**Kick-off: robot alarm clock with projecting eyes**

A children's brand that sells online wants a bedside alarm clock shaped like a robot, for ages five and up. One eye throws the time on the wall or ceiling, the other a field of stars. The arms can be posed. The brand's returns are mostly limp limbs, blurred pictures and dead buttons, so poses and focus must stay where a child leaves them.

- Volume is 50,000 a year. Aim for 8 US dollars ex works, packed.
- Size: 140 mm wide and 95 mm deep with the arms down, and 180 mm high wherever the eyes point. Mass with cells: 250 g at most, for the postage band.
- The pictures aim from level to straight overhead and come sharp from 1 to 3 m. The time is at least 400 mm wide at 2 m.
- A clock face on the front is readable without the projector. Setting takes seven commands. Snooze must work with one finger, without the clock sliding or falling over.
- Supply is 4.5 V and 0.5 W from household cells, or from the brand's 4.5 to 5 V adapter with its 3.5 x 1.35 mm plug. Time survives a mains failure, and the adapter never charges the cells.
- Rough hands: 30 N in or out on an eye, the same pull on any trim, and 30 N on any button or the clock face; 20 N sideways on a hand; 50 N down on the head; 0.8 N m on the aim and 0.08 N m on the focus control at their ends.
- It survives the parcel and a 0.85 m drop. EN 71-1 and EN IEC 62115 apply: cells need a tool, and the fastener stays captive.

Colours are white with blue. The maker moulds plastics and assembles toys by hand, with no two-colour moulding and no unscrewing tools.

**Design reasoning**

**What a light clock has to put up with**

At 220 g the clock weighs 2.2 N. With a friction of 0.3 under its feet it slides at about 0.65 N, so snooze must close below that. The hardest load is the sideways pull on a hand: 20 N at its tip, 61 mm below the shoulder, is 1.2 N m on a small joint. I keep both in mind from the start.

Mass also picks the cells. Three AA cells weigh about 69 g against 35 g for three AAA, and would bring the clock to 254 g, over the limit. So three AAA cells lie crosswise in the back, at 11.6 mm pitch, in a torso 80 wide and 70 deep.

**Where the projectors live**

The time picture comes from a small negative LCD with a window 7.6 mm wide. A lens of 30.5 mm focal length enlarges it by 1970/30.5 at 2 m, which gives about 490 mm. A 38 mm lens would give 392 mm, which is too small, and a longer head. The LED stands 20 mm behind the picture and the lens 31 mm ahead of it, so each projector is some 51 mm long.

I could tilt the whole head at the neck. The head's centre is 35 mm above it and its radius is 32 mm, so with the eyes up it would reach 67 mm back. With toes 42 mm ahead that makes 109 mm, against 95 allowed. Instead the helmet stands still and a face ball of 64 mm turns inside it about its own centre, from 10 degrees down to 90 up. The helmet's opening runs back past the crown to let the eyes point at the ceiling.

The ball turns on two 12 mm stubs under the ear caps. Both are hollow, with a 9 mm bore, and sixteen leads pass through the left one in two bundles, so tilting only twists them. A lug on the chin meets ribs in the right helmet half at both ends. The 0.8 N m is 67 N at 12 mm, and on a root of 3 by 5 mm that is 4.4 MPa in shear. The ribs, up to 4 mm high, bend at 67 x 4 / 12.5, or 21 MPa at most.

**Poses that stay**

Bare ABS rubbing on ABS would hold at first, but its grip hangs on a few hundredths of interference. I use greased O-rings, squeezed radially by a fifth: 1.5 mm cord in a 1.2 mm gap at shoulders and tilt. A moulding error of 0.05 mm then changes the squeeze by a sixth and no more. An arm of about 12 g with its mass 25 mm out needs 3 mN m; I estimate 15 to 50 from the ring. The arms have no stops and carry no wires, so a knock turns them.

Each shoulder barrel is two half shells round the arm's root, with one screw from behind. Their flanged stub is trapped when the torso closes. At its ring groove the stub is a tube of 9.8 over 6.2 mm, with a section modulus of 78 mm³, so 1220 N mm gives 16 MPa. The seam lies in the plane of bending, so both halves share it.

**One wheel for two eyes**

Screwing each eye in and out is the obvious focus. It needs threads, for which the maker has no unscrewing tools, and two settings. I put both lenses on one sliding carrier, moved by a scalloped wheel on the forehead. The wheel turns an acetal cam with a helical rib of 3 mm lead. The rib makes less than a full turn, so a two-part mould that parts along it releases it.

From 1 to 3 m the lens must move 930/970 - 930/2970 = 0.65 mm. The wheel's 240 degrees give 2 mm, and the rest takes up scatter common to both eyes, and the lenses' tolerance must limit the difference between them. A 1 N spring holds the carrier on the rib, so tilting does not shift the focus, and a small O-ring holds the wheel.

A push or pull on an eye ends at the carrier's prongs. With 30 N on the very tip of the thinner one, 30 x 2.85 / 3.3 gives 26 MPa, before any notch at its root. Outward pull goes from cam to wheel, and the wheel's slot in the forehead stops it.

The cost aim settles the optics: one moulded acrylic lens per eye, stopped down to 6 mm, where a glass doublet would be sharper. An acrylic condenser fills each gate, and black cones keep the two lamps apart.

**Buttons, display and supply**

Seven keys form a ring round the chest window: one whole quarter and six halves. The keys are long, so a single switch under the middle would miss a press at the end. Fourteen placed switches would cure that at a price; one silicone mat with fourteen domes does it in a single pressing. Each key bears on two domes wired in parallel. Stop pegs meet the board after 1 mm, so a 30 N thumb does not crush the rubber; on one 1.8 mm peg it is 12 MPa.

The LCD sits in a frame screwed to the main board. Two elastomer strips join glass and board, squeezed from 5 to 4.3 mm, and the chest carries none of that force.

Snooze is a button in the back of the collar on a 0.4 N switch, below the 0.65 N at which the clock slides. The toes clear the shelf by 0.1 mm, so tipping starts over the soles' front edge, at 2.2 x 34 / 93, about 0.8 N.

Cells and adapter each have a diode and a resettable fuse and share their minus. The cells take over when the mains fails and are never charged. The adapter's jack is in the right heel; the sounder faces a slot between the feet.

**Making and assembling it**

At 50,000 a year the shells, trim and mechanism are injection moulded, mostly in ABS. Without two-colour moulding, each blue part is its own piece, cemented, screwed or trapped. Ear caps, toe caps and arm halves serve both sides, which saves moulds. The helmet splits left and right, because its bearings and neck screws run that way. Contacts are stamped from brass strip.

The projectors are built first: lenses, barrels and cam on the carrier, the carrier on the twin tube, then small LCD, star slide, condensers, lamp housing and lamp board from behind. They stand in the chin and the forehead closes over them. The face goes into the left helmet half and the right half traps it. Head, arms and sounder are laid in the rear shell, the leads are plugged in, and the finished chest closes the lot with four screws from behind. No two leads from the main board have the same plug. Slack lets the chest come 40 mm off for service. The head is cemented and is changed as a whole.

**Check against the memo**

- Size: met. 127 wide, about 85 deep and 160 high, the last with the eyes nearly upright, against 140, 95 and 180.
- Mass: an estimated 220 g against 250, to be confirmed from the pieces' volumes.
- Aim: met, 10 degrees down to 90 up. Beyond about 60 degrees the brow covers the wheel, so the ceiling is focused at 60.
- Time 400 mm wide at 2 m: open until the LCD's drawing makes the digits fill at least 6.2 mm of the 7.6 mm window, whose picture is about 490 mm wide.
- Sharp from 1 to 3 m: travel is enough, sharpness to be tested. I expect the outer digits to be only about 60% as bright as the centre.
- Poses and focus that stay: to be tested over life. A hanging claw may touch the waist within the shoulder's end play: the gap is 0.7 mm, so the shoulder must move outward.
- Clock face: open, since a reflective LCD can't be read in the dark; it needs a light, or the brand's leave. Seven commands: met, one key each. Two domes take about 1.6 N, though, so a child must steady the clock to press a chest key, the alarm-off key included.
- Snooze: met on paper, 0.4 N against 0.65; a shelf with friction under 0.19 eats that margin, so the soles need rubber pads.
- Supply: missed at 5 V as drawn. Lamps at 30 mA and sounder pulses at 80 mA would together make 0.5 W at 4.5 V, with nothing to spare, and at least 0.55 W on a 5 V adapter, which misses the limit. The clock chip must therefore put both lamps out during each beep, which isn't in the model yet: the sounder alone would draw some 90 mA at 5 V, or 0.45 W, but the pictures would blink while the alarm sounds. That draw is to be measured, since a coil a tenth under its 42 ohms would bring it to 0.5 W. Adapter plug, mains failure and no charging: met by the circuit.
- Loads: met on paper for the key pegs, as worked above. The stresses in shoulder stub, focus prongs and tilt ribs leave out sharp corners, which can double them, some past the 40 MPa or so of ABS; they need radii and a new sum. The cam's rib and the wheel's slot, which pass on an eye's load, are to be tested. The window sees about 8 MPa, against some 70 for acrylic. A toe cap's two pegs have 32 mm² of cement, so 30 N is 0.9 MPa; an ear cap's 39 mm² see 0.8. Both are to be pull-tested. The head's 50 N goes through the collar onto the torso, but the crest's bending is to be worked out. Upright eyes take it instead: 50 x 2.85 / 5.9 is 24 MPa on the front prong, before notches. Focus stop: to be tested. Snooze at 30 N: to be tested, since the button bottoms on the switch's case.
- Parcel, drop and both standards: to be tested. The door has a captive screw in a brass insert.
- Price: not costed; the 8 dollars must be settled before release. Shared pieces, the single lenses, the one focus wheel and the silicone mat serve it.

design.py (build123d, millimetres) builds the pieces and their assembly, and ends with product, the parts list, where each made piece names the folder of its shop programs. Its other words: bodies: what moves as one, the first standing still; joins: how the copies of a body hold; joints: a tree, each at 0 in the pose drawn; holds_by: the pair that keeps a setting, or hand, or load; flexible: thin and springy; stops: copies that meet at the end of a range; couples: gears, screws, belts and cables; followers: pushed along until they touch; springs: their two ends; cables: drawn only; order: each copy with the way it comes from, and how far; show: about six seconds of the product at work; bends: pressed aside as the other moves; yearly: how many are made in a year; spec: the ratings, loads, sizes and flows of such a product; turn: leaves its place by turning. Part 1 of 3:

FILE: design.py
"""Robot alarm clock with a time projector in one eye and a star projector in the other.

The back faces -y, the eyes look along +y, and the robot's right hand lies at +x.
"""
import math
from functools import cache

from build123d import *


RIGHT, LEFT, FRONT, REAR, ABOVE, BELOW = 1, -1, 1, -1, 1, -1
DRAFT = math.tan(math.radians(0.6))
SUB, KEEP = Mode.SUBTRACT, Mode.INTERSECT

# Thread-forming screws: diameter, pilot, clearance hole, well for the head, boss
BODY_SCREW, BODY_PILOT, BODY_CLEAR, BODY_WELL, BODY_BOSS = 2.2, 1.8, 2.5, 4.4, 4.5
SMALL_SCREW, SMALL_PILOT, SMALL_CLEAR, SMALL_WELL, SMALL_BOSS = 2.0, 1.65, 2.3, 4.2, 4.2
CEMENT, RUNNING = 0.15, 0.25  # play of cemented pegs and spigots, and of running fits
LEAD_IN, BOARD, BOARD_HOLE = 0.3, 1.6, 2.2

# Torso
WALL, LIP, LIP_HIGH = 1.8, 0.95, 1.2
TORSO_HALF, TORSO_TOP, TORSO_BOTTOM, WAIST_Z, WAIST_IN, WAIST_DROP = 40, 84.4, 16.8, 48.3, 3.6, 6
BEVEL_Y, CHEST_Y = 27.3, 35
CHEST_HALF, CHEST_TOP, CHEST_BOTTOM = 31.8, 77.5, 21.5
FOOT = [(1.8, 0), (41.4, 0), (36.9, 13.4), (32.3, 17.8), (9, 17.8), (4.8, 13.4)]
FOOT_END = {REAR: 31.5, FRONT: 34}
HEEL_IN, HEEL_OUT, HEEL_TOP, HEEL_KNEE, HEEL_LONG, TOE_LONG = 4.2, 38.4, 9.6, 7, 7.2, 8
TOE_X, TOE_HALF, TOE_LEAN = (HEEL_IN + HEEL_OUT) / 2, 16.7, 0.35
TOE_PEGS, TOE_PEG_Z, TOE_PEG = 16, 4.8, 3
WEB_HALF, WEB_Y, WEB_Z = 12, 17, 3
SHOULDER_SCREW, HEEL_SCREW = (31, 72.3), (30, 12.4)
SCREW_SEAM = 16  # the y at which the bosses meet
SCREW_SEAT = SCREW_SEAM - WALL
BODY_SCREWS = [(side * x, z) for x, z in (SHOULDER_SCREW, HEEL_SCREW) for side in (LEFT, RIGHT)]
NECK_X, NECK_Y, NECK_FLANGE, NECK_BOTTOM = 20, 9, 4.5, 79.6
SOUNDER_D, SOUNDER_HIGH, SOUNDER_PINS, SOUNDER_PIN_LONG, SOUNDER_Z = 12, 8.5, 6.5, 5, WEB_Z + WALL + 0.1  # its port faces a slot between the feet

# Door
DOOR_W, DOOR_H, DOOR_Z, DOOR_T, DOOR_GAP = 53.6, 42.6, 44.5, 1.6, 0.2
DOOR_EAR, DOOR_EAR_T, DOOR_SCREW_Z, DOOR_SEAT, DOOR_TAB_X, DOOR_TAB_W = 9.2, 3.6, 70.6, 2.3, 16, 6
DOOR_BLEND, NAIL_SLOT = 1.2, 0.8
SHANK_D, SHANK_LONG, DOOR_SCREW_LONG, RETAINER_D, RETAINER_BORE, RETAINER_T = 1.8, 4, 8, 5, 2.1, 0.5  # a washer on its thin shank keeps the screw in the door
LEDGE_Y, EAR_FLOOR_Y, DOOR_FOOT = -CHEST_Y + DOOR_T, -CHEST_Y + DOOR_EAR_T, DOOR_Z - DOOR_H / 2
# Well for three IEC LR03 (AAA) cells
WELL_WALL, WELL_DEEP, WELL_HALF, CELL_PITCH, CELL_D, CELL_LONG = 1.4, 11.6, 25.2, 11.6, 10.3, 44.3
WELL_FLOOR_Y = LEDGE_Y + WELL_DEEP
CELL_Y = WELL_FLOOR_Y - CELL_D / 2 - 0.05
CONTACT_T, CONTACT_W, CONTACT_H, CONTACT_R, TAIL_W, TAIL_LONG, TAIL_EYE = 0.4, 10.2, 11.4, 0.8, 3.2, 5, 1
CONTACT_X = WELL_HALF - CONTACT_T
STUD_D, STUD_HIGH, STUD_Y = 1, 0.9, WELL_FLOOR_Y - CELL_Y  # a stud meets the plus pole or centres the spring
SPRING_D, SPRING_WIRE, SPRING_FREE, SPRING_FITTED = 3.6, 0.35, 8.2, 2 * CONTACT_X - CELL_LONG - STUD_HIGH
# Brass insert for the door screw, melted into a hole that is 0.4 under its knurl and 1 deeper than it
INSERT_KNURL, INSERT_HOLE, INSERT_LONG, INSERT_DEEP = 3.5, 3.1, 4, 5
INSERT_Y = EAR_FLOOR_Y + RETAINER_T + 0.1 + WELL_WALL + INSERT_DEEP
# Jack in the right heel
JACK_X, JACK_Z, JACK_RECESS, JACK_FLOOR_Y = 19, 12, 9.2, -26.6
JACK_Y, JACK_EAR_Y, JACK_EARS, JACK_EAR_T, JACK_TABS = JACK_FLOOR_Y + 1.6, -19, 13.6, 1.2, 2.6

# Chest: depths are measured from its face
DIAL_Z, WINDOW_D, WINDOW_CROWN, RING_D, KEYS_W, KEYS_R, SPOKE = 49.6, 32, 0.6, 37.4, 51.4, 15, 2.3
KEY_PLAY, KEY_PROUD, KEY_FLANGE, KEY_STROKE = 0.15, 0.3, 0.9, 1
# Each key stands on two domes with its stop pegs between or beside them, so it switches wherever it is pressed
INNER_DOME, OUTER_DOME, INNER_PEG, OUTER_PEG, PLUNGER_D, STOP_PEG_D = (5.9, 22.6), (14.4, 21.2), (1.5, 22.4), (10.1, 22), 2, 1.8
DOME_FOOT, DOME_HIGH, DOME_PRELOAD, PILL_GAP, KEYPAD_T = 5.4, 3.4, 0.2, 0.7, 1  # a dome of 50 Shore A closes after 0.5, at 0.8 N
DOME_TOP, DOME_RISE, DOME_HOLLOW, DOME_ROOF, PILL_D = 3.2, 0.7, 4.8, 1.3, 2.2  # its web is a shallow cone, 0.5 thick
VENT_W, VENT_LONG, VENT_DEEP = 1, 6, 0.3  # a channel under the mat lets each dome's air out and in
KEY_SEATS = [(0, 0)] + [(side, turn) for turn in (90, 180, 270) for side in (RIGHT, LEFT)]  # which half of which quarter; the top key is whole
LCD_W, LCD_H, LCD_CLIP, LCD_DEPTH, LCD_GLASS, LCD_PLAY = 34, 37, 6, 5.6, 1.3, 0.1
FRAME_DEPTH, FRAME_WALL, FRAME_SCREWS, FRAME_PEG, FRAME_PEG_D = 4.4, 1.2, 32.8, (18.6, 3), 2
STRIP_LONG, STRIP_W, STRIP_HIGH, STRIP_Y = 22, 1.8, 5, 17.4  # the frame squeezes each strip by a seventh, with about 15 N
BOARD_DEPTH, MAIN_W, MAIN_H, MAIN_R, MAIN_HOLES = 11.2, 55, 55, 2, 49
# Plugs on the main board: place, series and ways. No two are alike, so no lead fits another's socket
MAIN_PLUGS = {"supply": (8, -19.5, "GH", 3), "sounder": (-8, -19.5, "GH", 2), "snooze": (9.5, 22, "SH", 2), "display": (-10.5, 10.8, "SH", 9), "lamp": (2.5, 10.8, "SH", 7)}
PLUG_PITCH, PLUG_HIGH, SOCKET_HIGH = {"GH": 1.25, "SH": 1}, {"GH": 7.25, "SH": 6.3}, {"GH": 4.05, "SH": 4.25}  # JST

# Shoulders and arms, about the middle of a barrel
SHOULDER_X, SHOULDER_Z, RIGHT_SWING, LEFT_SWING = 50.3, 74.5, -11, 15
BARREL_R, BARREL_END_R, BARREL_CHAMFER_X, BARREL_END_X, LIMB_WALL = 12.6, 8.6, 6.2, 10.4, 1.5
BARREL_INNER_CHAMFER = 1.6
STUB_D, STUB_BORE, STUB_FLANGE_D, STUB_ROOT_T, SEAT_D, SEAT_HIGH = 12, 12.2, 15.4, 2.4, 17, 1.2
RING_BORE, RING_CORD, GROOVE_D, GROOVE_W, SEAT_MOUTH = 9.5, 1.5, 9.8, 1.8, 13  # the bore squeezes the ring into its groove by a fifth
GROOVE_X = TORSO_HALF + (SEAT_HIGH - WALL) / 2
BAR_W, BAR_T, ARM_T, ARM_ROOT = 11.3, 12.8, 14, 5.5
CLAW_SIDE, CLAW_DROP, CLAW_SLOT, CLAW_SLOT_TOP, CLAW_SCREW_DROP = 13.2, 49.5, 10.8, 46.3, 42
BAR_PLAY, ROOT_RIBS, ROOT_RIB_T, SLOT_LINING = 0.1, (-4.4, 4.4), 1.2, 5.4
BARREL_SEAT, CLAW_SEAT = 2, 4.7  # how far behind the seam the screw heads bear

# Helmet
PIVOT_Y, PIVOT_Z, HELMET_WALL, RIM_BLEND = 5, 119, 1.7, 0.7
DOME_CY, DOME_CZ, DOME_R = 0.7, 119.2, 31.7
BROW = [(0, 0), (15, 0), (30, 0), (42, 0), (50, 0.2), (57, 0.6), (66, 0.7), (80, 0.4), (96, -0.4), (112, -2)]  # angle from the back, swell
CHEEK_R, CHEEK_X, EAR_X, EAR_SEAT_R = 34.1, 31.6, 30.6, 11.4
# Crest: angle from the back, height, half width on top, half width at the shoulder, height of the shoulder
CREST = [(-4, 31.9, 3.8, 4.8, 31.2), (14, 32.5, 4.1, 6.8, 31.8), (30, 34.2, 4.5, 8.6, 32.3), (44, 36.8, 5, 9.9, 32.9), (56, 38.4, 5.3, 10.6, 33.3), (66, 37.9, 5.5, 10.9, 33.4), (76, 34.2, 5.7, 11, 32.6)]
CREST_END = CREST[-2][0]
# Edge of the face opening as seen from the side, from the pivot; the eye barrels pass it with more room than their side play
OPENING = [(-19, 46), (-16.8, 34), (-17.4, 29), (-19.2, 24.5), (-17.4, 20.8), (-12, 19.4), (-4, 20), (6, 19.4), (14.6, 13.8), (20.1, 1), (18, -10), (12.5, -19.5), (12, -26), (15.5, -31), (30, -42)]
COLLAR_TOP, COLLAR_KNEE, COLLAR_RIM, COLLAR_BACK_Y, COLLAR_FRONT_Y, COLLAR_FACET = 119.3, 115.2, 3.6, -15.5, 22, 3.5
COLLAR_UPPER = [(0, -35), (15, -33.4), (27, -28.4), (34.2, -20.4), (36.5, -10), (36.7, 0)]
COLLAR_LOWER = [(0, -33.3), (13.5, -31.6), (24.5, -26.8), (31.5, -18), (34.2, -8), (34.8, 3)]
BEAD_OUT, BEAD_HIGH, BEAD_BLEND = 1.3, 2.8, 1
EAR_D, EAR_HIGH, EAR_BOSS_D = 21.5, 4.2, 9.5
TRUNNION_D, TRUNNION_BORE, TRUNNION_END, SIDE_PLAY, STOP_R, LUG_W, LUG_T = 12, 9, 28.4, 0.15, 12, 3, 5
TILT_GLAND_D, TILT_GLAND_DEEP = 14.4, 1.85  # squeezes the friction ring by a fifth
TILT_RANGE, WIRE_WAY = (-10, 90), 228
HELMET_PINS, HELMET_PIN = [(-17.5, 149), (-31, 108)], 2.2
NECK_SCREW_Y, NECK_SCREW_Z, NECK_SEAT = 10, 77.5, 2.5
BUTTON_W, BUTTON_H, BUTTON_Z, BUTTON_Y, BUTTON_STROKE = 10, 6, 92.7, -35.8, 1
SNOOZE_Y, SNOOZE_W, SNOOZE_H, SNOOZE_R, SNOOZE_FREE, SNOOZE_LANDS = -25.9, 16, 9, 0.5, 5.2, 3.4
SWITCH_HIGH, SWITCH_TRAVEL = 5, 1.3
SWITCH_PRELOAD = SWITCH_TRAVEL - BUTTON_STROKE

# Face, about the pivot
BALL_R, BALL_X, BALL_FLAT, FACE_WALL = 32, 29.6, 24.6, 1.8
EYE_X, EYE_ROOT_D, EYE_RIM_D, EYE_OPENING, EYE_BACK, EYE_FRONT, EYE_PLAY = 12, 21, 19.6, 13.8, 14.6, 39, 0.2
DIMPLE_ANGLE, DIMPLE_R, DIMPLE_DEEP = 52, 24, 4.2
WHEEL_D, WHEEL_T, WHEEL_Y, WHEEL_Z, WHEEL_SCALLOPS = 16.8, 2.5, 18, 16, 18
FACE_SCREW, FACE_SPIGOT, FACE_SEAT = (19.6, -12), 1.2, -2.7
NOSE_PIN, NOSE_Y, NOSE_SOCKET_Z, NOSE_PIN_Z = 2.2, 25, 7, 12
# Projectors. The condenser, of 11 focal length, lights the whole gate and images the lamp in the stop
LAMP_Y, GATE_Y, CONDENSER_D, CONDENSER_CLEAR, CONDENSER_RIM, CONDENSER_R, STOP_D, STOP_Y, STOP_T = -16, 3, 12, 10, 1.3, 5.5, 6, 32.3, 1
# The lens, of 30 focal length, works at f/5: at mid travel it throws an image 0.5 m wide at 2 m, and it focuses from 0.7 m on
LENS_Y, LENS_D, LENS_EDGE, LENS_R = 34.4, 16.4, 1.2, 29.5
PLATE_Y, PLATE_T, PLATE_W, PLATE_H, SPINE_W, SOCKET_Z, TUBE_D, TUBE_BORE, TUBE_END = 2.5, 2, 41, 21, 14, 22, 14, 11.2, 30
SLIDE_T, SLIDE_TAB, STAR_GATE, SMALL_LCD, FLEX_W, FLEX_DEEP, FLEX_SOCKET_Z = 1, 4.7, 9, (8.6, 6.4, 1.4), 7, 1.1, -6
LAMP_W, LAMP_H, LAMP_R, LAMP_SCREW_Z, LAMP_LEADS, LAMP_BORE, HOUSING_WALL = 38, 23, 2, 8.5, 2.54, 4.1, 1.2
EYE_PLUGS, EYE_PLUG_Z = {"display": -9.5, "lamp": 8.5}, 8.2
SLEEVE_D, SLEEVE_BORE, BRIDGE_Y, BRIDGE_T = 17, 14.3, 12, 2.4
# A spring on the lens carrier's rod draws it back onto the cam with 1 N, nine times its weight
ROD_D, ROD_Z, ROD_END, ROD_FLANGE, FOCUS_SPRING_D, FOCUS_SPRING_WIRE, FOCUS_SPRING_FREE = 3.8, 1.5, -6, 6, 5.4, 0.35, 13.5
FOCUS_SPRING_FITTED, ROD_CORING = PLATE_Y - ROD_END, 11
POST_D, CAM_HUB, CAM_D, CAM_Y, CAM_RIB, CAM_FIN, CAM_SHAFT, CAM_FLAT = 3.8, 6.4, 12, 11.5, 1.6, 4.6, 4.6, 1.3
CAM_START = PLATE_Y + PLATE_T
FOCUS_LEAD, FOCUS_TURN, PRONG_X, PRONG_W, PRONG_R, PRONG_LONG = 3, 120, 1.3, 2.2, 3.6, {REAR: 3, FRONT: 4}
FOCUS_RING, FOCUS_CORD, FOCUS_GLAND_D, FOCUS_GLAND_DEEP = 5.5, 1, 7.2, 1.8
FOCUS_MOUTH, FOCUS_MOUTH_ANGLE, FOCUS_SEAT = 0.7, 20, 1.3  # the cup's mouth leads the friction ring in, and the cam's shoulder keeps it below the mouth
FOCUS_TRAVEL = FOCUS_LEAD * FOCUS_TURN / 360


# ---------------------------------------------------------------- drafted features

class Pin(BasePartObject):
    """A round peg, boss or hole along Z, d across at its origin. It narrows by the draft, or widens if it flares; its thin end may have a lead-in."""

    def __init__(self, d, length, flare=False, lead_in=False, mode=Mode.ADD):
        cone = Solid.make_cone(d / 2, d / 2 + (1 if flare else -1) * DRAFT * length, length)
        if lead_in:
            cone = cone.chamfer(LEAD_IN, None, cone.edges().filter_by(GeomType.CIRCLE).sort_by(SortBy.RADIUS)[:1])
        super().__init__(cone, mode=mode)


class Rib(BasePartObject):
    """A rib, pad or pocket along Z, w by h at its origin, drafted like a Pin."""

    def __init__(self, w, h, length, flare=False, mode=Mode.ADD):
        more = (2 if flare else -2) * DRAFT * length
        ends = [Wire.make_rect(w, h), Wire.make_rect(w + more, h + more, Plane.XY.offset(length))]
        super().__init__(Solid.make_loft(ends, ruled=True), mode=mode)


def along_x(x, y, z, way=1):
    return Location(Plane((x, y, z), (0, 1, 0), (way, 0, 0)))


def along_y(x, y, z, way=1):
    return Location(Plane((x, y, z), (1, 0, 0), (0, way, 0)))


def along_z(x, y, z, way=1):
    return Location(Plane((x, y, z), (1, 0, 0), (0, 0, way)))


def across(y):
    """The plane at y, with x and z as its coordinates."""
    return Plane.XZ.offset(-y)


def polar(r, angle):
    return r * math.cos(math.radians(angle)), r * math.sin(math.radians(angle))


def sphere_radius(r, rise):
    """Of a dome that rises so far over a circle of radius r."""
    return (r ** 2 + rise ** 2) / (2 * rise)


def inset(points, by):
    """A counter-clockwise polygon with its edges moved inward, all alike or each by its own distance."""
    by = by if isinstance(by, list) else [by] * len(points)
    lines = []
    for (x0, y0), (x1, y1), d in zip(points, points[1:] + points[:1], by):
        a, b = y0 - y1, x1 - x0
        lines.append((a, b, a * x0 + b * y0 + d * math.hypot(a, b)))
    return [((c * e - f * b) / (a * e - d * b), (a * f - d * c) / (a * e - d * b)) for (a, b, c), (d, e, f) in zip(lines[-1:] + lines, lines)]


def faceted(*sections):
    """A solid with flat facets through polygons, each given as (plane, points)."""
    return Solid.make_loft([Wire.make_polygon([plane.from_local_coords(p) for p in points]) for plane, points in sections], ruled=True)


def softened(solid, radius, seams):
    """Rounds every edge but those that lie in the planes named, such as {"Y": 0}."""
    lies_in = lambda edge, axis, at: all(abs(getattr(v, axis) - at) < 1e-4 for v in edge.vertices())
    return solid.fillet(radius, [e for e in solid.edges() if not any(lies_in(e, *seam) for seam in seams.items())])


def spheroid(r, x, flat):
    """The right half of a ball that is r in radius about X, x long and cut off at flat."""
    with BuildPart() as half:
        with BuildSketch(Plane.XY):
            Ellipse(x, r)
            Rectangle(flat, r + 1, align=(Align.MIN, Align.MAX), mode=KEEP)
        revolve(axis=Axis.X)
    return half.part


# ---------------------------------------------------------------- torso

def chest_outline(half, top, bottom, waist, corner):
    right = [(half - WAIST_IN - corner, bottom), (half - WAIST_IN, bottom + corner), (half - WAIST_IN, waist - WAIST_DROP), (half, waist), (half, top)]
    return right + [(-x, z) for x, z in right[::-1]]


def heel_outline(top, by):
    """The section of a heel, its edges moved inward by their own distances, the sole's first."""
    return inset([(HEEL_IN, 0), (HEEL_OUT, 0), (HEEL_OUT - 0.42 * top, top), (HEEL_IN + 0.28 * top, top)], by)


@cache
def torso(side, wall=0):
    """The front or rear half of torso and feet; with a wall, the room inside."""
    slope = DRAFT * BEVEL_Y
    seam = chest_outline(TORSO_HALF, TORSO_TOP, TORSO_BOTTOM, WAIST_Z, 1.4)
    face = chest_outline(CHEST_HALF, CHEST_TOP, CHEST_BOTTOM, WAIST_Z + 0.4, 0.8)
    chest = faceted((across(0), inset(seam, wall)), (across(side * (BEVEL_Y - 0.4 * wall)), inset(seam, wall + slope)), (across(side * (CHEST_Y - wall)), inset(face, 0.42 * wall)))
    end, sole = FOOT_END[side], wall and wall + slope
    foot = faceted((across(0), inset(FOOT, wall)), (across(side * (end - 2.5 - 0.4 * wall)), inset(FOOT, [sole] + [wall + slope] * 5)),
                   (across(side * (end - wall)), inset(FOOT, [sole and sole + 0.03] + [2.2 + 0.5 * wall] * 5)))
    root, tip = end - 3 - wall, end + HEEL_LONG
    rows = [(root, HEEL_TOP, 0), (tip - 3.7, HEEL_TOP, 0.1), (tip - 1.3, HEEL_KNEE, 0.2), (tip, 0.8, 0.3)]
    if wall:
        rows = [(root, HEEL_TOP, 0), (tip - 3.7 - 0.4 * wall, HEEL_TOP, 0.1), (tip - 1.3 - wall, HEEL_KNEE + 0.6 * wall, 0.2)]
    heel = faceted(*[(across(-y), heel_outline(top, [sole and sole + 0.1 + by] + [wall + by] * 3)) for y, top, by in rows])
    if not wall:
        chest, foot, heel = softened(chest, 0.8, {"Y": 0}), softened(foot, 1, {"Y": 0, "Z": 0}), softened(heel, 0.6, {"Y": -root, "Z": 0})
    with BuildPart() as body:
        add(foot)
        if side == REAR:
            add(heel)
        if wall:  # the ankle opens the foot to the torso
            with Locations(along_y(20.7, 0, 15, side)):
                Rib(22 - 2 * wall, 12, BEVEL_Y - wall - 0.6)
        mirror(about=Plane.YZ)
        add(chest)
        with Locations(along_y(0, 0, WEB_Z + 10, side)):
            Rib(2 * WEB_HALF, 20 - 2 * wall, WEB_Y - wall)
    return body.part


def seam_band(outer, inner):
    """The strip of the torso's seam that lies between two depths in the wall."""
    section = lambda wall: torso(REAR, wall).faces().filter_by(Plane.XZ).sort_by(Axis.Y)[-1]
    return section(outer) - section(inner)


@cache
def seam_openings():
    """What passes between the two shells: both shoulder stubs, the neck, and the sound."""
    with BuildPart() as openings:
        for side in (LEFT, RIGHT):
            with BuildSketch(Plane.YZ.offset(side * GROOVE_X)):  # each half bore flares at the seam and leads the friction ring in
                with Locations((0, SHOULDER_Z)):
                    Circle(STUB_BORE / 2)
                    y, z = polar(STUB_BORE / 2 - 0.05, 68)
                    Polygon((y, -z), (y, z), (0, SEAT_MOUTH / 2), (-y, z), (-y, -z), (0, -SEAT_MOUTH / 2), align=None)
            extrude(amount=WALL + 0.3, both=True)
        with Locations(*[along_y(0, 0, TORSO_TOP - 1, side) for side in (FRONT, REAR)]):
            Rib(2 * NECK_X + 0.4, 4.2, NECK_Y + 0.15)
        with BuildSketch(Plane.XY.offset(WEB_Z - 0.5)):
            Ellipse(2.3, SOUNDER_D / 2 - 1.2)
        extrude(amount=WALL + 1.2)
    return openings.part


def shoulder_seats(side):
    """The front or rear half of the two collars that lengthen the shoulders' bores."""
    with BuildPart() as seats:
        with Locations(*[along_x(hand * TORSO_HALF, 0, SHOULDER_Z, hand) for hand in (LEFT, RIGHT)]):
            add(turned((0, -0.5), (SEAT_D / 2, -0.5), (SEAT_D / 2, SEAT_HIGH - 0.5), (SEAT_D / 2 - 0.4, SEAT_HIGH - 0.05), (0, SEAT_HIGH + 0.15)))
        split(bisect_by=Plane.XZ, keep=Keep.BOTTOM if side == FRONT else Keep.TOP)
    return seats.part


def sounder_ribs(side):
    """Two stepped ribs that reach over the sounder's rim."""
    with BuildPart() as ribs:
        for x in (-3, 3):
            rim = math.sqrt((SOUNDER_D / 2 + 0.15) ** 2 - 2.3 ** 2)
            with Locations(along_y(x, side * rim, SOUNDER_Z + SOUNDER_HIGH / 2, side)):
                Rib(1.4, SOUNDER_HIGH + 1.6, WEB_Y - rim, flare=True)
            with Locations(along_y(x, side * (rim - 2), SOUNDER_Z + SOUNDER_HIGH + 1.2, side)):
                Rib(1.5, 2, WEB_Y - rim + 2, flare=True)
    return ribs.part


def door_outline(more):
    """The door with its round ear, in x and z."""
    with BuildSketch() as outline:
        with Locations((0, DOOR_SCREW_Z)):
            Circle(DOOR_EAR / 2 + more)
            Rectangle(DOOR_EAR + 2 * more, DOOR_EAR, align=(Align.CENTER, Align.MAX))
        with Locations((0, DOOR_Z)):
            RectangleRounded(DOOR_W + 2 * more, DOOR_H + 2 * more, 2 + more)
        if more < DOOR_BLEND:
            fillet(outline.vertices().filter_by(lambda v: abs(v.Y - DOOR_FOOT - DOOR_H - more) < 1e-4 and abs(v.X) < DOOR_EAR), DOOR_BLEND - more)
    return outline.sketch


@cache
def rear_recesses(more=0):
    """What is sunk into the back from outside; with more, the same with a wall round it."""
    with BuildPart() as sunk:
        with BuildSketch(across(LEDGE_Y + more)):
            add(door_outline(DOOR_GAP + more))
            with Locations((0, DOOR_SCREW_Z + NAIL_SLOT + 0.3)):  # a crescent over the ear takes a fingernail
                Circle(DOOR_EAR / 2 - 0.1 + more)
        extrude(amount=DOOR_T + 1 + more)
        with BuildSketch(across(EAR_FLOOR_Y + more)):
            with Locations((0, DOOR_SCREW_Z + NAIL_SLOT / 2)):
                SlotCenterToCenter(NAIL_SLOT, DOOR_EAR - 0.2 + 2 * more, rotation=90)
        extrude(amount=DOOR_EAR_T - DOOR_T + 0.5)
        with Locations(along_y(0, WELL_FLOOR_Y + more, DOOR_Z, REAR)):
            Rib(2 * (WELL_HALF + more), 3 * CELL_PITCH + 2 * more, WELL_DEEP + 0.5, flare=True)
        with Locations(along_y(JACK_X, JACK_FLOOR_Y + more, JACK_Z, REAR)):
            Pin(JACK_RECESS + 2 * more, 14, flare=True)
        with Locations(*[along_y(x, SCREW_SEAT + more, z, REAR) for x, z in BODY_SCREWS]):
            Pin(BODY_WELL + 1.5 * more, SCREW_SEAM + CHEST_Y + 3, flare=True)
    return sunk.part


def tab_windows():
    """Notches in the ledge for the door's tabs."""
    with BuildPart() as windows:
        with Locations(*[(side * DOOR_TAB_X, LEDGE_Y + 1, DOOR_FOOT - DOOR_GAP + 2.2) for side in (LEFT, RIGHT)]):
            Box(DOOR_TAB_W + 0.6, 2.8, 4.4)
    return windows.part


def contact_places():
    """Where the contacts stand: side, height, and whether it links two cells."""
    return [(RIGHT, DOOR_Z + CELL_PITCH, False), (LEFT, DOOR_Z + CELL_PITCH / 2, True), (RIGHT, DOOR_Z - CELL_PITCH / 2, True), (LEFT, DOOR_Z - CELL_PITCH, False)]


def make_rear_shell():
    with BuildPart() as shell:
        # Walls of the recesses, and bosses for screws, insert and jack
        add(rear_recesses(WELL_WALL))
        with Locations(*[along_y(x, SCREW_SEAM, z, REAR) for x, z in BODY_SCREWS]):
            Pin(BODY_WELL + 1.5 * WELL_WALL, 1, flare=True)
        for side in (LEFT, RIGHT):
            with Locations(along_y(side * (HEEL_SCREW[0] + 2.6), -2.5, HEEL_SCREW[1] + 2.7, REAR) * Rot(0, 0, -side * 44)):
                Rib(3, 2, 28, flare=True)
        with Locations(along_y(0, INSERT_Y, DOOR_SCREW_Z, REAR)):
            Pin(2 * INSERT_KNURL + 0.4, INSERT_DEEP + RETAINER_T + 0.7, flare=True)
        with Locations(*[along_y(JACK_X, JACK_EAR_Y, JACK_Z + way * JACK_EARS / 2, REAR) for way in (ABOVE, BELOW)]):
            Pin(SMALL_BOSS, 18, flare=True)
        with Locations(along_y((JACK_X + HEEL_SCREW[0]) / 2 + 1, JACK_Y - 0.4, JACK_Z, REAR)):
            Rib(3, 2, 8, flare=True)
        add(sounder_ribs(REAR))
        add(torso(REAR, WALL / 2) + Solid.make_box(90, 30, 90, Plane((-45, 0, 0))), mode=KEEP)
        add(torso(REAR) - torso(REAR, WALL))
        add(shoulder_seats(REAR))
        extrude(seam_band(LIP, WALL + 0.1), amount=LIP_HIGH + 0.1, dir=(0, -1, 0), mode=SUB)
        add(seam_openings(), mode=SUB)
        add(rear_recesses(), mode=SUB)
        with Locations(*[along_y(x, SCREW_SEAM, z) for x, z in BODY_SCREWS]):
            Cylinder(BODY_CLEAR / 2, 5, mode=SUB)
        # Dividers of the cell well, and ribs that make slots for the contacts
        with Locations(*[along_y(0, WELL_FLOOR_Y, DOOR_Z + way * CELL_PITCH / 2, REAR) for way in (ABOVE, BELOW)]):
            Rib(36, 1.5, 3.5)
        for side, z, link in contact_places():
            for way in (ABOVE, BELOW):
                edge = z + way * (CELL_PITCH if link else CELL_PITCH / 2)
                with Locations(along_y(side * (CONTACT_X - 0.75), WELL_FLOOR_Y, edge, REAR)):
                    Rib(1.2, 2.8, WELL_DEEP - 1)
            if not link:
                with Locations(along_y(side * (WELL_HALF - 0.4), WELL_FLOOR_Y, z - side * CELL_PITCH / 2, REAR)):
                    Rib(1.8, 1.25, WELL_DEEP - 1.2)
                with Locations(along_y(side * (WELL_HALF - 0.5), WELL_FLOOR_Y + WELL_WALL / 2, z)):
                    Box(1, TAIL_W + 0.4, WELL_WALL + 0.4, mode=SUB)
        add(tab_windows(), mode=SUB)
        with Locations(*[along_y(side * DOOR_TAB_X, LEDGE_Y + 0.8, DOOR_FOOT - 0.7) for side in (LEFT, RIGHT)]):  # the tabs hook in here
            Rib(DOOR_TAB_W + 0.6, 1.8, 3, flare=True, mode=SUB)
        with Locations(along_y(0, INSERT_Y, DOOR_SCREW_Z)):  # the insert is melted in from inside
            Cylinder(INSERT_HOLE / 2, 2 * INSERT_DEEP, mode=SUB)
        with Locations(along_y(0, EAR_FLOOR_Y, DOOR_SCREW_Z)):
            Cylinder(1.35, 5, mode=SUB)
            Cylinder(RETAINER_D / 2 + 0.1, 2 * RETAINER_T + 0.2, mode=SUB)
        with Locations(along_y(JACK_X, JACK_FLOOR_Y, JACK_Z)):
            Cylinder(2.5, 4, mode=SUB)
            Cone(3.4, 2.4, 1, mode=SUB)
        with Locations(*[along_y(JACK_X, JACK_EAR_Y, JACK_Z + way * JACK_EARS / 2, REAR) for way in (ABOVE, BELOW)]):
            Pin(SMALL_PILOT, 7, mode=SUB)
    return shell.part


def key_outline(more, along_spokes=None):
    """The top opening of the key ring."""
    spoke = (SPOKE / 2 - (more if along_spokes is None else along_spokes)) * math.sqrt(2)
    with BuildSketch() as outline:
        RectangleRounded(KEYS_W + 2 * more, KEYS_W + 2 * more, KEYS_R + more)
        Circle(RING_D / 2 - more, mode=SUB)
        Polygon((0, spoke), (40, 40 + spoke), (-40, 40 + spoke), align=None, mode=KEEP)
        fillet(outline.vertices().filter_by(lambda v: abs(v.Y - abs(v.X) - spoke) < 1e-4), 0.4)
    return outline.sketch


CHEST = Location(Plane((0, CHEST_Y, DIAL_Z), (-1, 0, 0), (0, 1, 0)))


def make_front_shell():
    board_y = CHEST_Y - BOARD_DEPTH
    corners = [(x, DIAL_Z + z) for x in (-MAIN_HOLES / 2, MAIN_HOLES / 2) for z in (-MAIN_HOLES / 2, MAIN_HOLES / 2)]
    with BuildPart() as shell:
        # Bosses, and ribs behind the spokes that clamp the keypad's corners
        with Locations(*[along_y(x, SCREW_SEAM, z) for x, z in BODY_SCREWS]):
            Pin(BODY_BOSS, CHEST_Y - SCREW_SEAM, flare=True)
        with Locations(*[along_y(x, board_y, z) for x, z in corners]):
            Pin(SMALL_BOSS, BOARD_DEPTH, flare=True)
        frame_corner = FRAME_SCREWS / math.sqrt(2) + SMALL_BOSS / 2 + 0.5
        with Locations(*[along_y(0, board_y + KEYPAD_T - 0.1, DIAL_Z) * Rot(0, 0, turn) * Pos(frame_corner + 3.6, 0) for turn in (45, 135, 225, 315)]):
            Rib(7.2, 1.05, BOARD_DEPTH, flare=True)
        add(sounder_ribs(FRONT))
        add(torso(FRONT, WALL / 2), mode=KEEP)
        add(torso(FRONT) - torso(FRONT, WALL))
        extrude(seam_band(LIP + 0.1, WALL), amount=LIP_HIGH, dir=(0, -1, 0))
        with Locations((0, -LIP_HIGH, SHOULDER_Z)):  # the lip stops short of the shoulders
            Box(2 * TORSO_HALF, 2 * LIP_HIGH, SEAT_MOUTH + 1, mode=SUB)
        add(shoulder_seats(FRONT))
        add(seam_openings(), mode=SUB)
        # Window and key ring
        with BuildSketch(Plane(CHEST)):
            Circle(WINDOW_D / 2)
            with PolarLocations(0, 4):
                add(key_outline(0))
        extrude(amount=-WALL, mode=SUB)
        with Locations(along_y(0, CHEST_Y - 0.5, DIAL_Z)):
            Cone(WINDOW_D / 2, WINDOW_D / 2 + 1, 1, align=(Align.CENTER, Align.CENTER, Align.MIN), mode=SUB)
        with Locations(*[along_y(x, SCREW_SEAM, z) for x, z in BODY_SCREWS]):
            Pin(BODY_PILOT, FOOT_END[FRONT] - WALL - SCREW_SEAM - 0.5, mode=SUB)
        with Locations(*[along_y(x, board_y, z) for x, z in corners]):
            Pin(SMALL_PILOT, BOARD_DEPTH - WALL - 0.2, mode=SUB)
        with Locations(*[along_y(side * TOE_X + x, FOOT_END[FRONT], TOE_PEG_Z) for side in (LEFT, RIGHT) for x in (-TOE_PEGS / 2, TOE_PEGS / 2)]):
            Cylinder(TOE_PEG / 2, 5, mode=SUB)
    return shell.part


def toe_body(wall=0):
    rows = [(0, HEEL_TOP, 0.1), (TOE_LONG - 3.7, HEEL_TOP, 0.2), (TOE_LONG - 1.3, HEEL_KNEE, 0.3), (TOE_LONG, 1.2, 0.35)]
    if wall:
        rows = [(0, HEEL_TOP, 0.1), (TOE_LONG - 3.7 - 0.4 * wall, HEEL_TOP, 0.2), (TOE_LONG - 1.3 - wall, HEEL_KNEE + 0.6 * wall, 0.3)]
    outline = lambda top: [(-TOE_HALF, 0), (TOE_HALF, 0), (TOE_HALF - TOE_LEAN * top, top), (TOE_LEAN * top - TOE_HALF, top)]
    toe = faceted(*[(across(y), inset(outline(top), wall + by)) for y, top, by in rows])
    return toe if wall else softened(toe, 0.4, {"Y": 0})


def make_toe_cap():
    with BuildPart() as toe:
        add(toe_body())
        add(toe_body(LIMB_WALL), mode=SUB)
        with Locations(*[along_y(x, -WALL - 0.5, TOE_PEG_Z) for x in (-TOE_PEGS / 2, TOE_PEGS / 2)]):
            Pin(TOE_PEG - CEMENT, TOE_LONG + WALL - 1.8, flare=True, lead_in=True)
    return toe.part


def make_battery_door():
    """About the middle of the back, on the floor; it lies in x and z."""
    with BuildPart() as door:
        with BuildSketch(across(0)):
            add(door_outline(0))
        extrude(amount=-DOOR_T)
        with Locations(along_y(0, DOOR_T, DOOR_SCREW_Z)):
            Pin(DOOR_EAR - 0.6, DOOR_EAR_T - DOOR_T)
        with Locations(along_y(0, 0, DOOR_SCREW_Z)):
            Cylinder(2.9, 2 * DOOR_SEAT, mode=SUB)
            Cylinder(1.4, 10, mode=SUB)
        # Tabs, and ribs that keep the cells down
        with Locations(*[(side * DOOR_TAB_X, DOOR_T, DOOR_FOOT) for side in (LEFT, RIGHT)]):
            with Locations((0, 1.05, 0.7)):
                Box(DOOR_TAB_W, 2.1, 1.4)
            with Locations((0, 1.55, 0)):
                Box(DOOR_TAB_W, 1.1, 2.8)
        with Locations(*[along_y(x, DOOR_T, DOOR_Z) for x in (-12, 12)]):
            Rib(1, 3 * CELL_PITCH - 2, WELL_DEEP - CELL_D - 0.3)
    return door.part


def contact_outline(link):
    """A cell contact in the flat, standing on y = 0: one cell wide with a solder tail, or two wide."""
    with BuildSketch() as outline:
        RectangleRounded(CONTACT_W + link * CELL_PITCH, CONTACT_H, CONTACT_R, align=(Align.CENTER, Align.MIN))
        if not link:
            with Locations((0, 1 - TAIL_LONG / 2)):
                RectangleRounded(TAIL_W, TAIL_LONG + 2, CONTACT_R)
            fillet(outline.vertices().filter_by(lambda v: abs(v.Y) < 1e-6 and abs(v.X) < TAIL_W), CONTACT_R / 2)
            with Locations((0, TAIL_W / 2 - TAIL_LONG)):
                Circle(TAIL_EYE / 2, mode=SUB)
    return outline.sketch


def stud_places(link):
    return [(x, STUD_Y) for x in ((-CELL_PITCH / 2, CELL_PITCH / 2) if link else (0,))]


def cell_contact(link):
    with BuildPart() as contact:
        extrude(contact_outline(link), amount=CONTACT_T)
        for z, mode in ((CONTACT_T, Mode.ADD), (0, SUB)):
            with Locations(*[(x, y, z) for x, y in stud_places(link)]):
                Cone(STUD_D / 2 + STUD_HIGH, STUD_D / 2, STUD_HIGH, align=(Align.CENTER, Align.CENTER, Align.MIN), mode=mode)
    return contact.part


def make_end_contact():
    return cell_contact(False)


def make_link_contact():
    return cell_contact(True)


def coil_spring(d, wire, fitted):
    with BuildPart() as spring:
        with BuildSketch():
            Circle(d / 2)
            Circle(d / 2 - wire, mode=SUB)
        extrude(amount=fitted)
    return spring.part


def make_cell_spring():
    return coil_spring(SPRING_D, SPRING_WIRE, SPRING_FITTED)


# ---------------------------------------------------------------- chest

def turned(*profile):
    """A solid about Z from points (radius, z)."""
    with BuildPart() as solid:
        with BuildSketch(Plane.XZ):
            Polygon(*profile, align=None)
        revolve(axis=Axis.Z)
    return solid.part


def make_window():
    r = WINDOW_D / 2 - 0.1
    with BuildPart() as window:
        with BuildSketch(Plane.XZ):
            with BuildLine():
                RadiusArc((0, 0), (r - 0.05, -WINDOW_CROWN), sphere_radius(r - 0.05, WINDOW_CROWN))
                Polyline((r - 0.05, -WINDOW_CROWN), (r, -WALL), (r + 1.35, -WALL), (r + 1.4, -FRAME_DEPTH), (r - 0.3, -FRAME_DEPTH), (r - 0.5, -2.3), (0, -2.1), (0, 0))  # flange
            make_face()
        revolve(axis=Axis.Z)
    return window.part


def key_shape(side, more, along_spokes=None, middle=0):
    """The top opening of the key ring, or with a side the half of it."""
    with BuildSketch() as shape:
        add(key_outline(more, along_spokes))
        if side:
            with Locations((side * (20 + KEY_PLAY + middle), 20)):
                Rectangle(40, 40, mode=KEEP)
    return shape.sketch


def under_key(side, inner, outer):
    """Where a key's domes or pegs stand: a half key has an inner and an outer one, the whole key both outer ones."""
    return [(side * x, y) for x, y in (inner, outer)] if side else [(way * outer[0], outer[1]) for way in (RIGHT, LEFT)]


def key_domes():
    """For each key, the places of its two domes."""
    return [[Rot(0, 0, turn) * Pos(x, y) for x, y in under_key(side, INNER_DOME, OUTER_DOME)] for side, turn in KEY_SEATS]


def dome_places():
    return [place for pair in key_domes() for place in pair]


def key(side):
    back = -WALL - KEY_FLANGE
    with BuildPart() as cap:
        with BuildSketch(Plane.XY.offset(back)):
            add(key_shape(side, -KEY_PLAY))
        extrude(amount=KEY_PROUD - back)
        fillet(cap.edges().group_by(Axis.Z)[-1], 0.3)
        # Flange, hollow, plungers and stop pegs
        with BuildSketch(Plane.XY.offset(back)):
            add(key_shape(side, 0.7, -1.5, 0.5))
        extrude(amount=KEY_FLANGE)
        with BuildSketch(Plane.XY.offset(back)):
            add(key_shape(side, -KEY_PLAY - 1, middle=1))
        extrude(amount=1.5, mode=SUB)
        with Locations(*[(x, y, DOME_HIGH - DOME_PRELOAD - BOARD_DEPTH) for x, y in under_key(side, INNER_DOME, OUTER_DOME)]):
            Pin(PLUNGER_D, BOARD_DEPTH - DOME_HIGH + DOME_PRELOAD - 0.7, flare=True)
        with Locations(*[(x, y, KEY_STROKE - BOARD_DEPTH) for x, y in under_key(side, INNER_PEG, OUTER_PEG)]):
            Pin(STOP_PEG_D, BOARD_DEPTH - KEY_STROKE - 0.7, flare=True)
    return cap.part


def make_alarm_off_key():
    return key(0)


def make_key_a():
    return key(1)


def make_key_b():
    return key(-1)


def frame_screws():
    return GridLocations(FRAME_SCREWS, FRAME_SCREWS, 2, 2).local_locations


def frame_pegs():
    return [(side * FRAME_PEG[0], FRAME_PEG[1]) for side in (LEFT, RIGHT)]


def make_keypad():
    """Fourteen domes, and two cushions behind the LCD that also hold the contact strips upright."""
    foot, top, hollow, pill, hole = DOME_FOOT / 2, DOME_TOP / 2, DOME_HOLLOW / 2, PILL_D / 2, STOP_PEG_D + 0.8
    with BuildPart() as keypad:
        with BuildSketch():
            RectangleRounded(KEYS_W + 2, KEYS_W + 2, KEYS_R - 3)
            Rectangle(22, 20, mode=SUB)
            with Locations(*[Rot(0, 0, turn) for turn in (0, 90, 180, 270)]):
                with Locations(*under_key(0, INNER_PEG, OUTER_PEG)):
                    Circle(hole / 2, mode=SUB)
                with Locations((0, INNER_PEG[1])):
                    SlotCenterToCenter(2 * INNER_PEG[0], hole, mode=SUB)
            with Locations(*frame_screws()):
                Circle(SMALL_BOSS / 2 + 0.15, mode=SUB)
            with Locations(*frame_pegs()):
                Circle(FRAME_PEG_D / 2 + 0.1, mode=SUB)
            with Locations((0, STRIP_Y), (0, -STRIP_Y)):
                Rectangle(STRIP_LONG + 0.2, STRIP_W + 0.2, mode=SUB)
        extrude(amount=KEYPAD_T)
        with Locations(*[(0, way * (STRIP_Y - STRIP_W / 2 - 1.1), KEYPAD_T) for way in (ABOVE, BELOW)]):
            Rib(STRIP_LONG - 2, 2, BOARD_DEPTH - LCD_DEPTH - 2 * LCD_GLASS - KEYPAD_T + 0.1)
        with Locations(*dome_places()):  # the carbon pill in each dome is drawn as part of the rubber
            add(turned((0, 0), (foot, 0), (foot, KEYPAD_T), (top, KEYPAD_T + DOME_RISE), (top, DOME_HIGH), (0, DOME_HIGH)))
            add(turned((0, 0), (hollow, 0), (hollow, DOME_ROOF - DOME_RISE), (hollow - foot + top, DOME_ROOF), (pill, DOME_ROOF), (pill, PILL_GAP), (0, PILL_GAP)), mode=SUB)
            Box(VENT_W, VENT_LONG, VENT_DEEP, align=(Align.CENTER, Align.MIN, Align.MIN), mode=SUB)
    return keypad.part


def lcd_outline(more=0):
    x, y = LCD_W / 2, LCD_H / 2
    right = [(x - LCD_CLIP, -y), (x, LCD_CLIP - y), (x, y - LCD_CLIP), (x - LCD_CLIP, y)]
    return inset(right + [(-a, -b) for a, b in right], -more)


def make_chest_lcd():
    """Two glasses; the front one overhangs for the contact strips."""
    with BuildPart() as lcd:
        with BuildSketch():
            Polygon(*lcd_outline(), align=None)
        extrude(amount=-2 * LCD_GLASS)
        with Locations(*[(0, way * (STRIP_Y + 1), -2 * LCD_GLASS) for way in (1, -1)]):
            Box(LCD_W, STRIP_W + 2.2, 2 * LCD_GLASS, mode=SUB)
    return lcd.part


FRAME_FOOT = KEYPAD_T - 0.1 - BOARD_DEPTH


def make_lcd_frame():
    """A pocket round all eight edges of the LCD. It is pegged and screwed to the board at the strips' ends, so the chest bears none of their force."""
    high, level = -FRAME_DEPTH - FRAME_FOOT, Plane.XY.offset
    mouth = LCD_PLAY + DRAFT * (-LCD_DEPTH - FRAME_FOOT)
    with BuildPart() as frame:
        add(faceted((level(FRAME_FOOT), lcd_outline(LCD_PLAY + FRAME_WALL)), (level(-FRAME_DEPTH), lcd_outline(LCD_PLAY + FRAME_WALL - DRAFT * high))))
        with Locations(*[corner * Pos(0, 0, FRAME_FOOT) for corner in frame_screws()]):
            Pin(SMALL_BOSS, high)
            with Locations(Rot(180, 0, 0)):
                Pin(SMALL_BOSS, BOARD_DEPTH + FRAME_FOOT)
        with Locations(*[(x, y, FRAME_FOOT) for x, y in frame_pegs()]):
            Pin(FRAME_PEG_D + 0.6, high)
            with Locations(Rot(180, 0, 0)):
                Pin(FRAME_PEG_D, BOARD_DEPTH + FRAME_FOOT + BOARD - 0.1, lead_in=True)
        add(faceted((level(FRAME_FOOT), lcd_outline(mouth + LEAD_IN)), (level(FRAME_FOOT + 2 * LEAD_IN), lcd_outline(mouth)), (level(-LCD_DEPTH), lcd_outline(LCD_PLAY))), mode=SUB)
        with Locations((0, 0, -LCD_DEPTH)):
            Pin(WINDOW_D - 1, FRAME_WALL, flare=True, mode=SUB)
        with Locations(*[corner * Pos(0, 0, -BOARD_DEPTH) for corner in frame_screws()]):
            Pin(SMALL_PILOT, BOARD_DEPTH - LCD_DEPTH, mode=SUB)
    return frame.part


def make_contact_strip():
    with BuildPart() as strip:
        Box(STRIP_LONG, STRIP_W, STRIP_HIGH, align=(Align.CENTER, Align.CENTER, Align.MIN))
    return strip.part


def make_main_board():
    with BuildPart() as board:
        with BuildSketch():
            RectangleRounded(MAIN_W, MAIN_H, MAIN_R)
            with GridLocations(MAIN_HOLES, MAIN_HOLES, 2, 2):
                Circle(BOARD_HOLE / 2, mode=SUB)
            with Locations(*frame_screws()):
                Circle(BOARD_HOLE / 2, mode=SUB)
            with Locations(*frame_pegs()):
                Circle(FRAME_PEG_D / 2 + 0.05, mode=SUB)
        extrude(amount=BOARD)
    return board.part


# ---------------------------------------------------------------- shoulders and arms

def barrel_body(wall=0):
    """The right barrel with its flanged stub; with a wall, the room inside."""
    face = TORSO_HALF + SEAT_HIGH + 0.1 - SHOULDER_X
    flange = TORSO_HALF - WALL - RUNNING - SHOULDER_X
    if wall:
        floor, bore = face + STUB_ROOT_T * wall / LIMB_WALL, GROOVE_D / 2 - 1.2 * wall
        profile = [(flange - 3, 0), (flange - 3, bore), (floor, bore), (floor + 0.15, BARREL_R - wall),
                   (BARREL_CHAMFER_X - 0.4 * wall, BARREL_R - wall), (BARREL_END_X - wall, BARREL_END_R - 0.4 * wall), (BARREL_END_X + 0.5 - wall, 0)]
    else:  # stub, groove and flange
        near, far = (GROOVE_X - SHOULDER_X + way * GROOVE_W / 2 for way in (LEFT, RIGHT))
        profile = [(flange - STUB_ROOT_T - 0.1, 0), (flange - STUB_ROOT_T, STUB_FLANGE_D / 2), (flange - 0.05, STUB_FLANGE_D / 2), (flange, STUB_D / 2),
                   (near - 0.03, STUB_D / 2), (near, GROOVE_D / 2), (far, GROOVE_D / 2), (far + 0.03, STUB_D / 2), (face, STUB_D / 2),
                   (face + 0.12, BARREL_R - BARREL_INNER_CHAMFER), (face + BARREL_INNER_CHAMFER, BARREL_R), (BARREL_CHAMFER_X, BARREL_R), (BARREL_END_X, BARREL_END_R),
                   (BARREL_END_X + 0.05, BARREL_END_R - 1.2), (BARREL_END_X + 0.45, BARREL_END_R - 1.5), (BARREL_END_X + 0.65, 0)]
    with BuildPart() as body:
        with BuildSketch(Plane.XZ):
            Polygon(*profile, align=None)
        revolve(axis=Axis.X)
    return body.part


def barrel_slot(side):
    """Where the arm leaves a barrel half."""
    with BuildPart() as slot:
        with Locations(along_y(0, 0, -BARREL_R, side)):
            Rib(BAR_W + 2 * BAR_PLAY, 2 * SLOT_LINING + 1, BAR_T / 2 + BAR_PLAY)
    return slot.part


@cache
def barrel_half(side):
    with BuildPart() as half:
        with Locations(along_y(0, 0, 0, side)):
            Pin(SMALL_BOSS + 0.2 if side == FRONT else SMALL_WELL + 2.2, BARREL_R, flare=True)
        # A lining of the slot, and ribs on both sides of the arm's root, take a sideways push on the claw
        with Locations(along_y(0, 0, -BARREL_R, side)):
            Rib(2 * BARREL_END_X, 2 * SLOT_LINING, BARREL_R, flare=True)
        with Locations(*[along_y(hand * (BAR_W / 2 + BAR_PLAY + 2), 0, z, side) for hand in (LEFT, RIGHT) for z in ROOT_RIBS]):
            Rib(4, ROOT_RIB_T, BARREL_R, flare=True)
        add(barrel_body(LIMB_WALL / 2), mode=KEEP)
        add(barrel_body() - barrel_body(LIMB_WALL))
        split(bisect_by=Plane.XZ, keep=Keep.BOTTOM if side == FRONT else Keep.TOP)
        add(barrel_slot(side), mode=SUB)
        if side == FRONT:
            with Locations(along_y(0, 0, 0)):
                Pin(SMALL_PILOT, BARREL_R - LIMB_WALL - 0.3, mode=SUB)
        else:
            with Locations(along_y(0, -BARREL_SEAT, 0, REAR)):
                Pin(SMALL_WELL, BARREL_R, flare=True, mode=SUB)
                Cylinder(SMALL_CLEAR / 2, 6, mode=SUB)
    return half.part


def make_right_barrel_front():
    return barrel_half(FRONT)


def make_right_barrel_rear():
    return barrel_half(REAR)


def make_left_barrel_front():
    with BuildPart() as half:
        mirror(barrel_half(FRONT), about=Plane.YZ)
    return half.part


def make_left_barrel_rear():
    with BuildPart() as half:
        mirror(barrel_half(REAR), about=Plane.YZ)
    return half.part

def arm_outline(y, by, claw=True, bar=True):
    """The hexagonal claw, the bar or both, moved in by a wall or by the draft."""
    rise, slot, centre = CLAW_SIDE * math.sin(math.radians(60)), CLAW_SLOT / 2 + by, -CLAW_SLOT_TOP - CLAW_SLOT / 2
    right = [(CLAW_SIDE / 2, -CLAW_DROP - rise), (CLAW_SIDE, -CLAW_DROP), (CLAW_SIDE / 2, -CLAW_DROP + rise)] if claw else []
    if bar:
        right += [(BAR_W / 2, -CLAW_DROP + rise - (0 if claw else LIMB_WALL)), (BAR_W / 2, ARM_ROOT)]
    with BuildSketch() as outline:
        Polygon(*inset(right + [(-x, z) for x, z in right[::-1]], by), align=None)
        with Locations((0, centre - 10)):
            SlotCenterToCenter(20, 2 * slot, rotation=90, mode=SUB)
    return across(y) * outline.face().outer_wire()


def arm_body(side, wall=0):
    """The front or rear half of an arm, whose claw stands proud of its bar, with broken edges; with a wall, the room inside."""
    lofted = lambda rows, **which: Solid.make_loft([arm_outline(side * y, by, **which) for y, by in rows], ruled=True)
    broken = lambda deep: [(0, 0), (deep - 0.4, DRAFT * deep), (deep, 0.45)]
    if wall:
        return lofted([(0, wall), (BAR_T / 2 - wall, wall + DRAFT * (BAR_T / 2 - wall))])
    return lofted(broken(ARM_T / 2), bar=False) + lofted(broken(BAR_T / 2), claw=False)


def make_arm_front():
    with BuildPart() as arm:
        add(arm_body(FRONT))
        add(arm_body(FRONT, LIMB_WALL), mode=SUB)
        with Locations(along_y(0, 0, -CLAW_SCREW_DROP)):  # boss and root hole
            Pin(SMALL_BOSS, ARM_T / 2 - 1, flare=True)
            Pin(SMALL_PILOT, ARM_T / 2 - 1.1, mode=SUB)
        with Locations(along_y(0, 0, -CLAW_SCREW_DROP - 2.5)):
            Rib(1.6, 2.2, ARM_T / 2 - 1, flare=True)
        with Locations(along_y(0, BAR_T / 2, 0)):
            Cylinder(SMALL_BOSS / 2 + 0.25, 4, mode=SUB)
    return arm.part


def make_arm_rear():
    with BuildPart() as arm:
        add(arm_body(REAR))
        add(arm_body(REAR, LIMB_WALL), mode=SUB)
        with Locations(along_y(0, 0, -CLAW_SCREW_DROP, REAR)):
            Pin(SMALL_WELL + 2, ARM_T / 2 - 1, flare=True)
        with Locations(along_y(0, -CLAW_SEAT, -CLAW_SCREW_DROP, REAR)):
            Pin(SMALL_WELL, ARM_T / 2, flare=True, mode=SUB)
            with Locations(Rot(180, 0, 0)):
                Pin(SMALL_CLEAR, CLAW_SEAT, flare=True, mode=SUB)
        with Locations(along_y(0, -BAR_T / 2, 0)):
            Cylinder(SMALL_WELL / 2 + 1.25, 4, mode=SUB)
    return arm.part


# ---------------------------------------------------------------- helmet

PIVOT = Pos(0, PIVOT_Y, PIVOT_Z)


def collar_plan(points, z, by):
    """Half of the collar's section at one height, moved in by a wall or out by the bead."""
    (x, y), back = points[-1], points[0][1]
    curve = [(px * (x - by) / x, y + (py - y) * (y - back - by) / (y - back), z) for px, py in points]
    corners = [curve[-1], (x - by, 30, z), (0, 30, z), curve[0]]
    return Wire([Edge.make_spline(curve, [(1, 0, 0), (0, 1, 0)]), *(Edge.make_line(a, b) for a, b in zip(corners, corners[1:]))])


def collar_wall(by):
    knee = COLLAR_KNEE - 0.4 * max(by, 0)
    rows = [(COLLAR_LOWER, CHEST_TOP - 2, by), (COLLAR_UPPER, knee, by), (COLLAR_UPPER, knee + 5, by + COLLAR_RIM * 5 / (COLLAR_TOP - COLLAR_KNEE))]
    return Solid.make_loft([collar_plan(*row) for row in rows], ruled=True)


def collar_side(wall, top=None):
    """The collar seen from the side: it stands on the torso's top and back bevel, and slopes down at the front."""
    floor = TORSO_TOP + 0.05
    under = [(-45, CHEST_TOP - 0.2), (-CHEST_Y - 0.3, CHEST_TOP - 0.2), (-BEVEL_Y, floor - DRAFT * BEVEL_Y), (0, floor)]
    if top:
        outline = under + [(COLLAR_FRONT_Y - 6, floor), (COLLAR_FRONT_Y - 6 - top, floor + top)] + [(y, z + top + 0.9 * (y < -30)) for y, z in under[::-1]]
        return faceted((Plane.YZ, outline), (Plane.YZ.offset(40), inset(outline, 40 * DRAFT)))
    outline = under + [(COLLAR_FRONT_Y, floor), (COLLAR_BACK_Y, COLLAR_TOP), (-45, COLLAR_TOP)]
    rows = [(0, 0), (32 - 0.4 * wall, 0), (38, COLLAR_FACET)]
    return faceted(*[(Plane.YZ.offset(x), inset(outline, [wall + x * DRAFT + facet * (k == 4) for k in range(7)])) for x, facet in rows])


def bead():
    """The rounded bead round the collar's foot."""
    ring = collar_wall(-BEAD_OUT) & collar_side(0, BEAD_HIGH)
    top = {edge for face in ring.faces() if face.normal_at().Z > 0.75 for edge in face.edges()}
    outside = {edge for face in ring.faces() if face.normal_at().X > 0.3 for edge in face.edges()}
    return ring.fillet(BEAD_BLEND, top & outside)


def crest(wall):
    """The right half of the crest; with a wall, its hollow, which ends behind the brow."""
    rows = CREST[2:-2] + [(CREST_END - 1.6 * wall, *CREST[-2][1:])] if wall else CREST
    sections = []
    for angle, top, top_half, half, shoulder in rows:
        outline = inset([(0, 26), (half + 0.3, 26), (half, shoulder), (top_half, top - 0.15), (0, top)], [0, wall, wall, wall, 0])
        sections.append(Wire.make_polygon([(x, DOME_CY - polar(r, angle)[0] - x * wall * DRAFT, DOME_CZ + polar(r, angle)[1]) for x, r in outline]))
    return Solid.make_loft(sections)


@cache
def helmet(wall=0):
    """The right half of dome, cheek, crest and collar; with a wall, the room inside."""
    with BuildPart() as body:
        with BuildSketch(Plane.XY.offset(DOME_CZ)):
            with BuildLine():
                rim = [(polar(DOME_R - wall + swell * (1 - wall / 3), angle)[1], DOME_CY - polar(DOME_R - wall + swell * (1 - wall / 3), angle)[0]) for angle, swell in BROW]
                Spline(*rim, tangents=[(1, 0), (-0.45, 0.9)])
                Polyline(rim[-1], (0, rim[-1][1]), rim[0])
            make_face()
        revolve(axis=Axis((0, 0, DOME_CZ), (0, 1, 0)))
        with Locations((0, 0, DOME_CZ)):
            Box(EAR_X - wall, 90, 90, align=(Align.MIN, Align.CENTER, Align.CENTER), mode=KEEP)
        with Locations(PIVOT):
            add(spheroid(CHEEK_R - wall, CHEEK_X - wall, EAR_X - wall))
        # The ear's seat runs on to the collar, and the wires pass under it
        with BuildSketch(Plane.YZ.offset(EAR_X - wall)):
            with Locations(Pos(PIVOT_Y, PIVOT_Z) * Rot(0, 0, WIRE_WAY) * Pos(7, 0)):
                SlotCenterToCenter(14, 2 * (EAR_SEAT_R - wall))
        extrude(amount=-6, taper=-8)
        add(crest(wall))
        add(collar_wall(wall) & collar_side(wall))
        if not wall:
            add(bead())
    return body.part


@cache
def helmet_openings():
    """The face opening, the bores of neck and trunnion, and the button's slot, in the right half."""
    with BuildPart() as openings:
        with BuildSketch(Plane.YZ.offset(-1)):
            with BuildLine():
                Spline(*[(PIVOT_Y + y, PIVOT_Z + z) for y, z in OPENING])
                Polyline(*[(PIVOT_Y + y, PIVOT_Z + z) for y, z in (OPENING[-1], (60, -42), (60, 46), OPENING[0])])
            make_face()
        extrude(amount=45, dir=(1, 0.022, 0.012))
        with Locations(along_x(0, 0, NECK_BOTTOM + 3.6)):
            Rib(2 * NECK_Y - 3.2, 7.8, NECK_X - 1.6)
        with Locations(along_x(EAR_X + 0.5, PIVOT_Y, PIVOT_Z, -1)):
            Pin(TRUNNION_BORE, 10, flare=True)
        with BuildSketch(across(-30.5)):
            with Locations((0, BUTTON_Z)):
                SlotOverall(BUTTON_W + 0.3, BUTTON_H + 0.3)
        extrude(amount=6)
    return openings.part
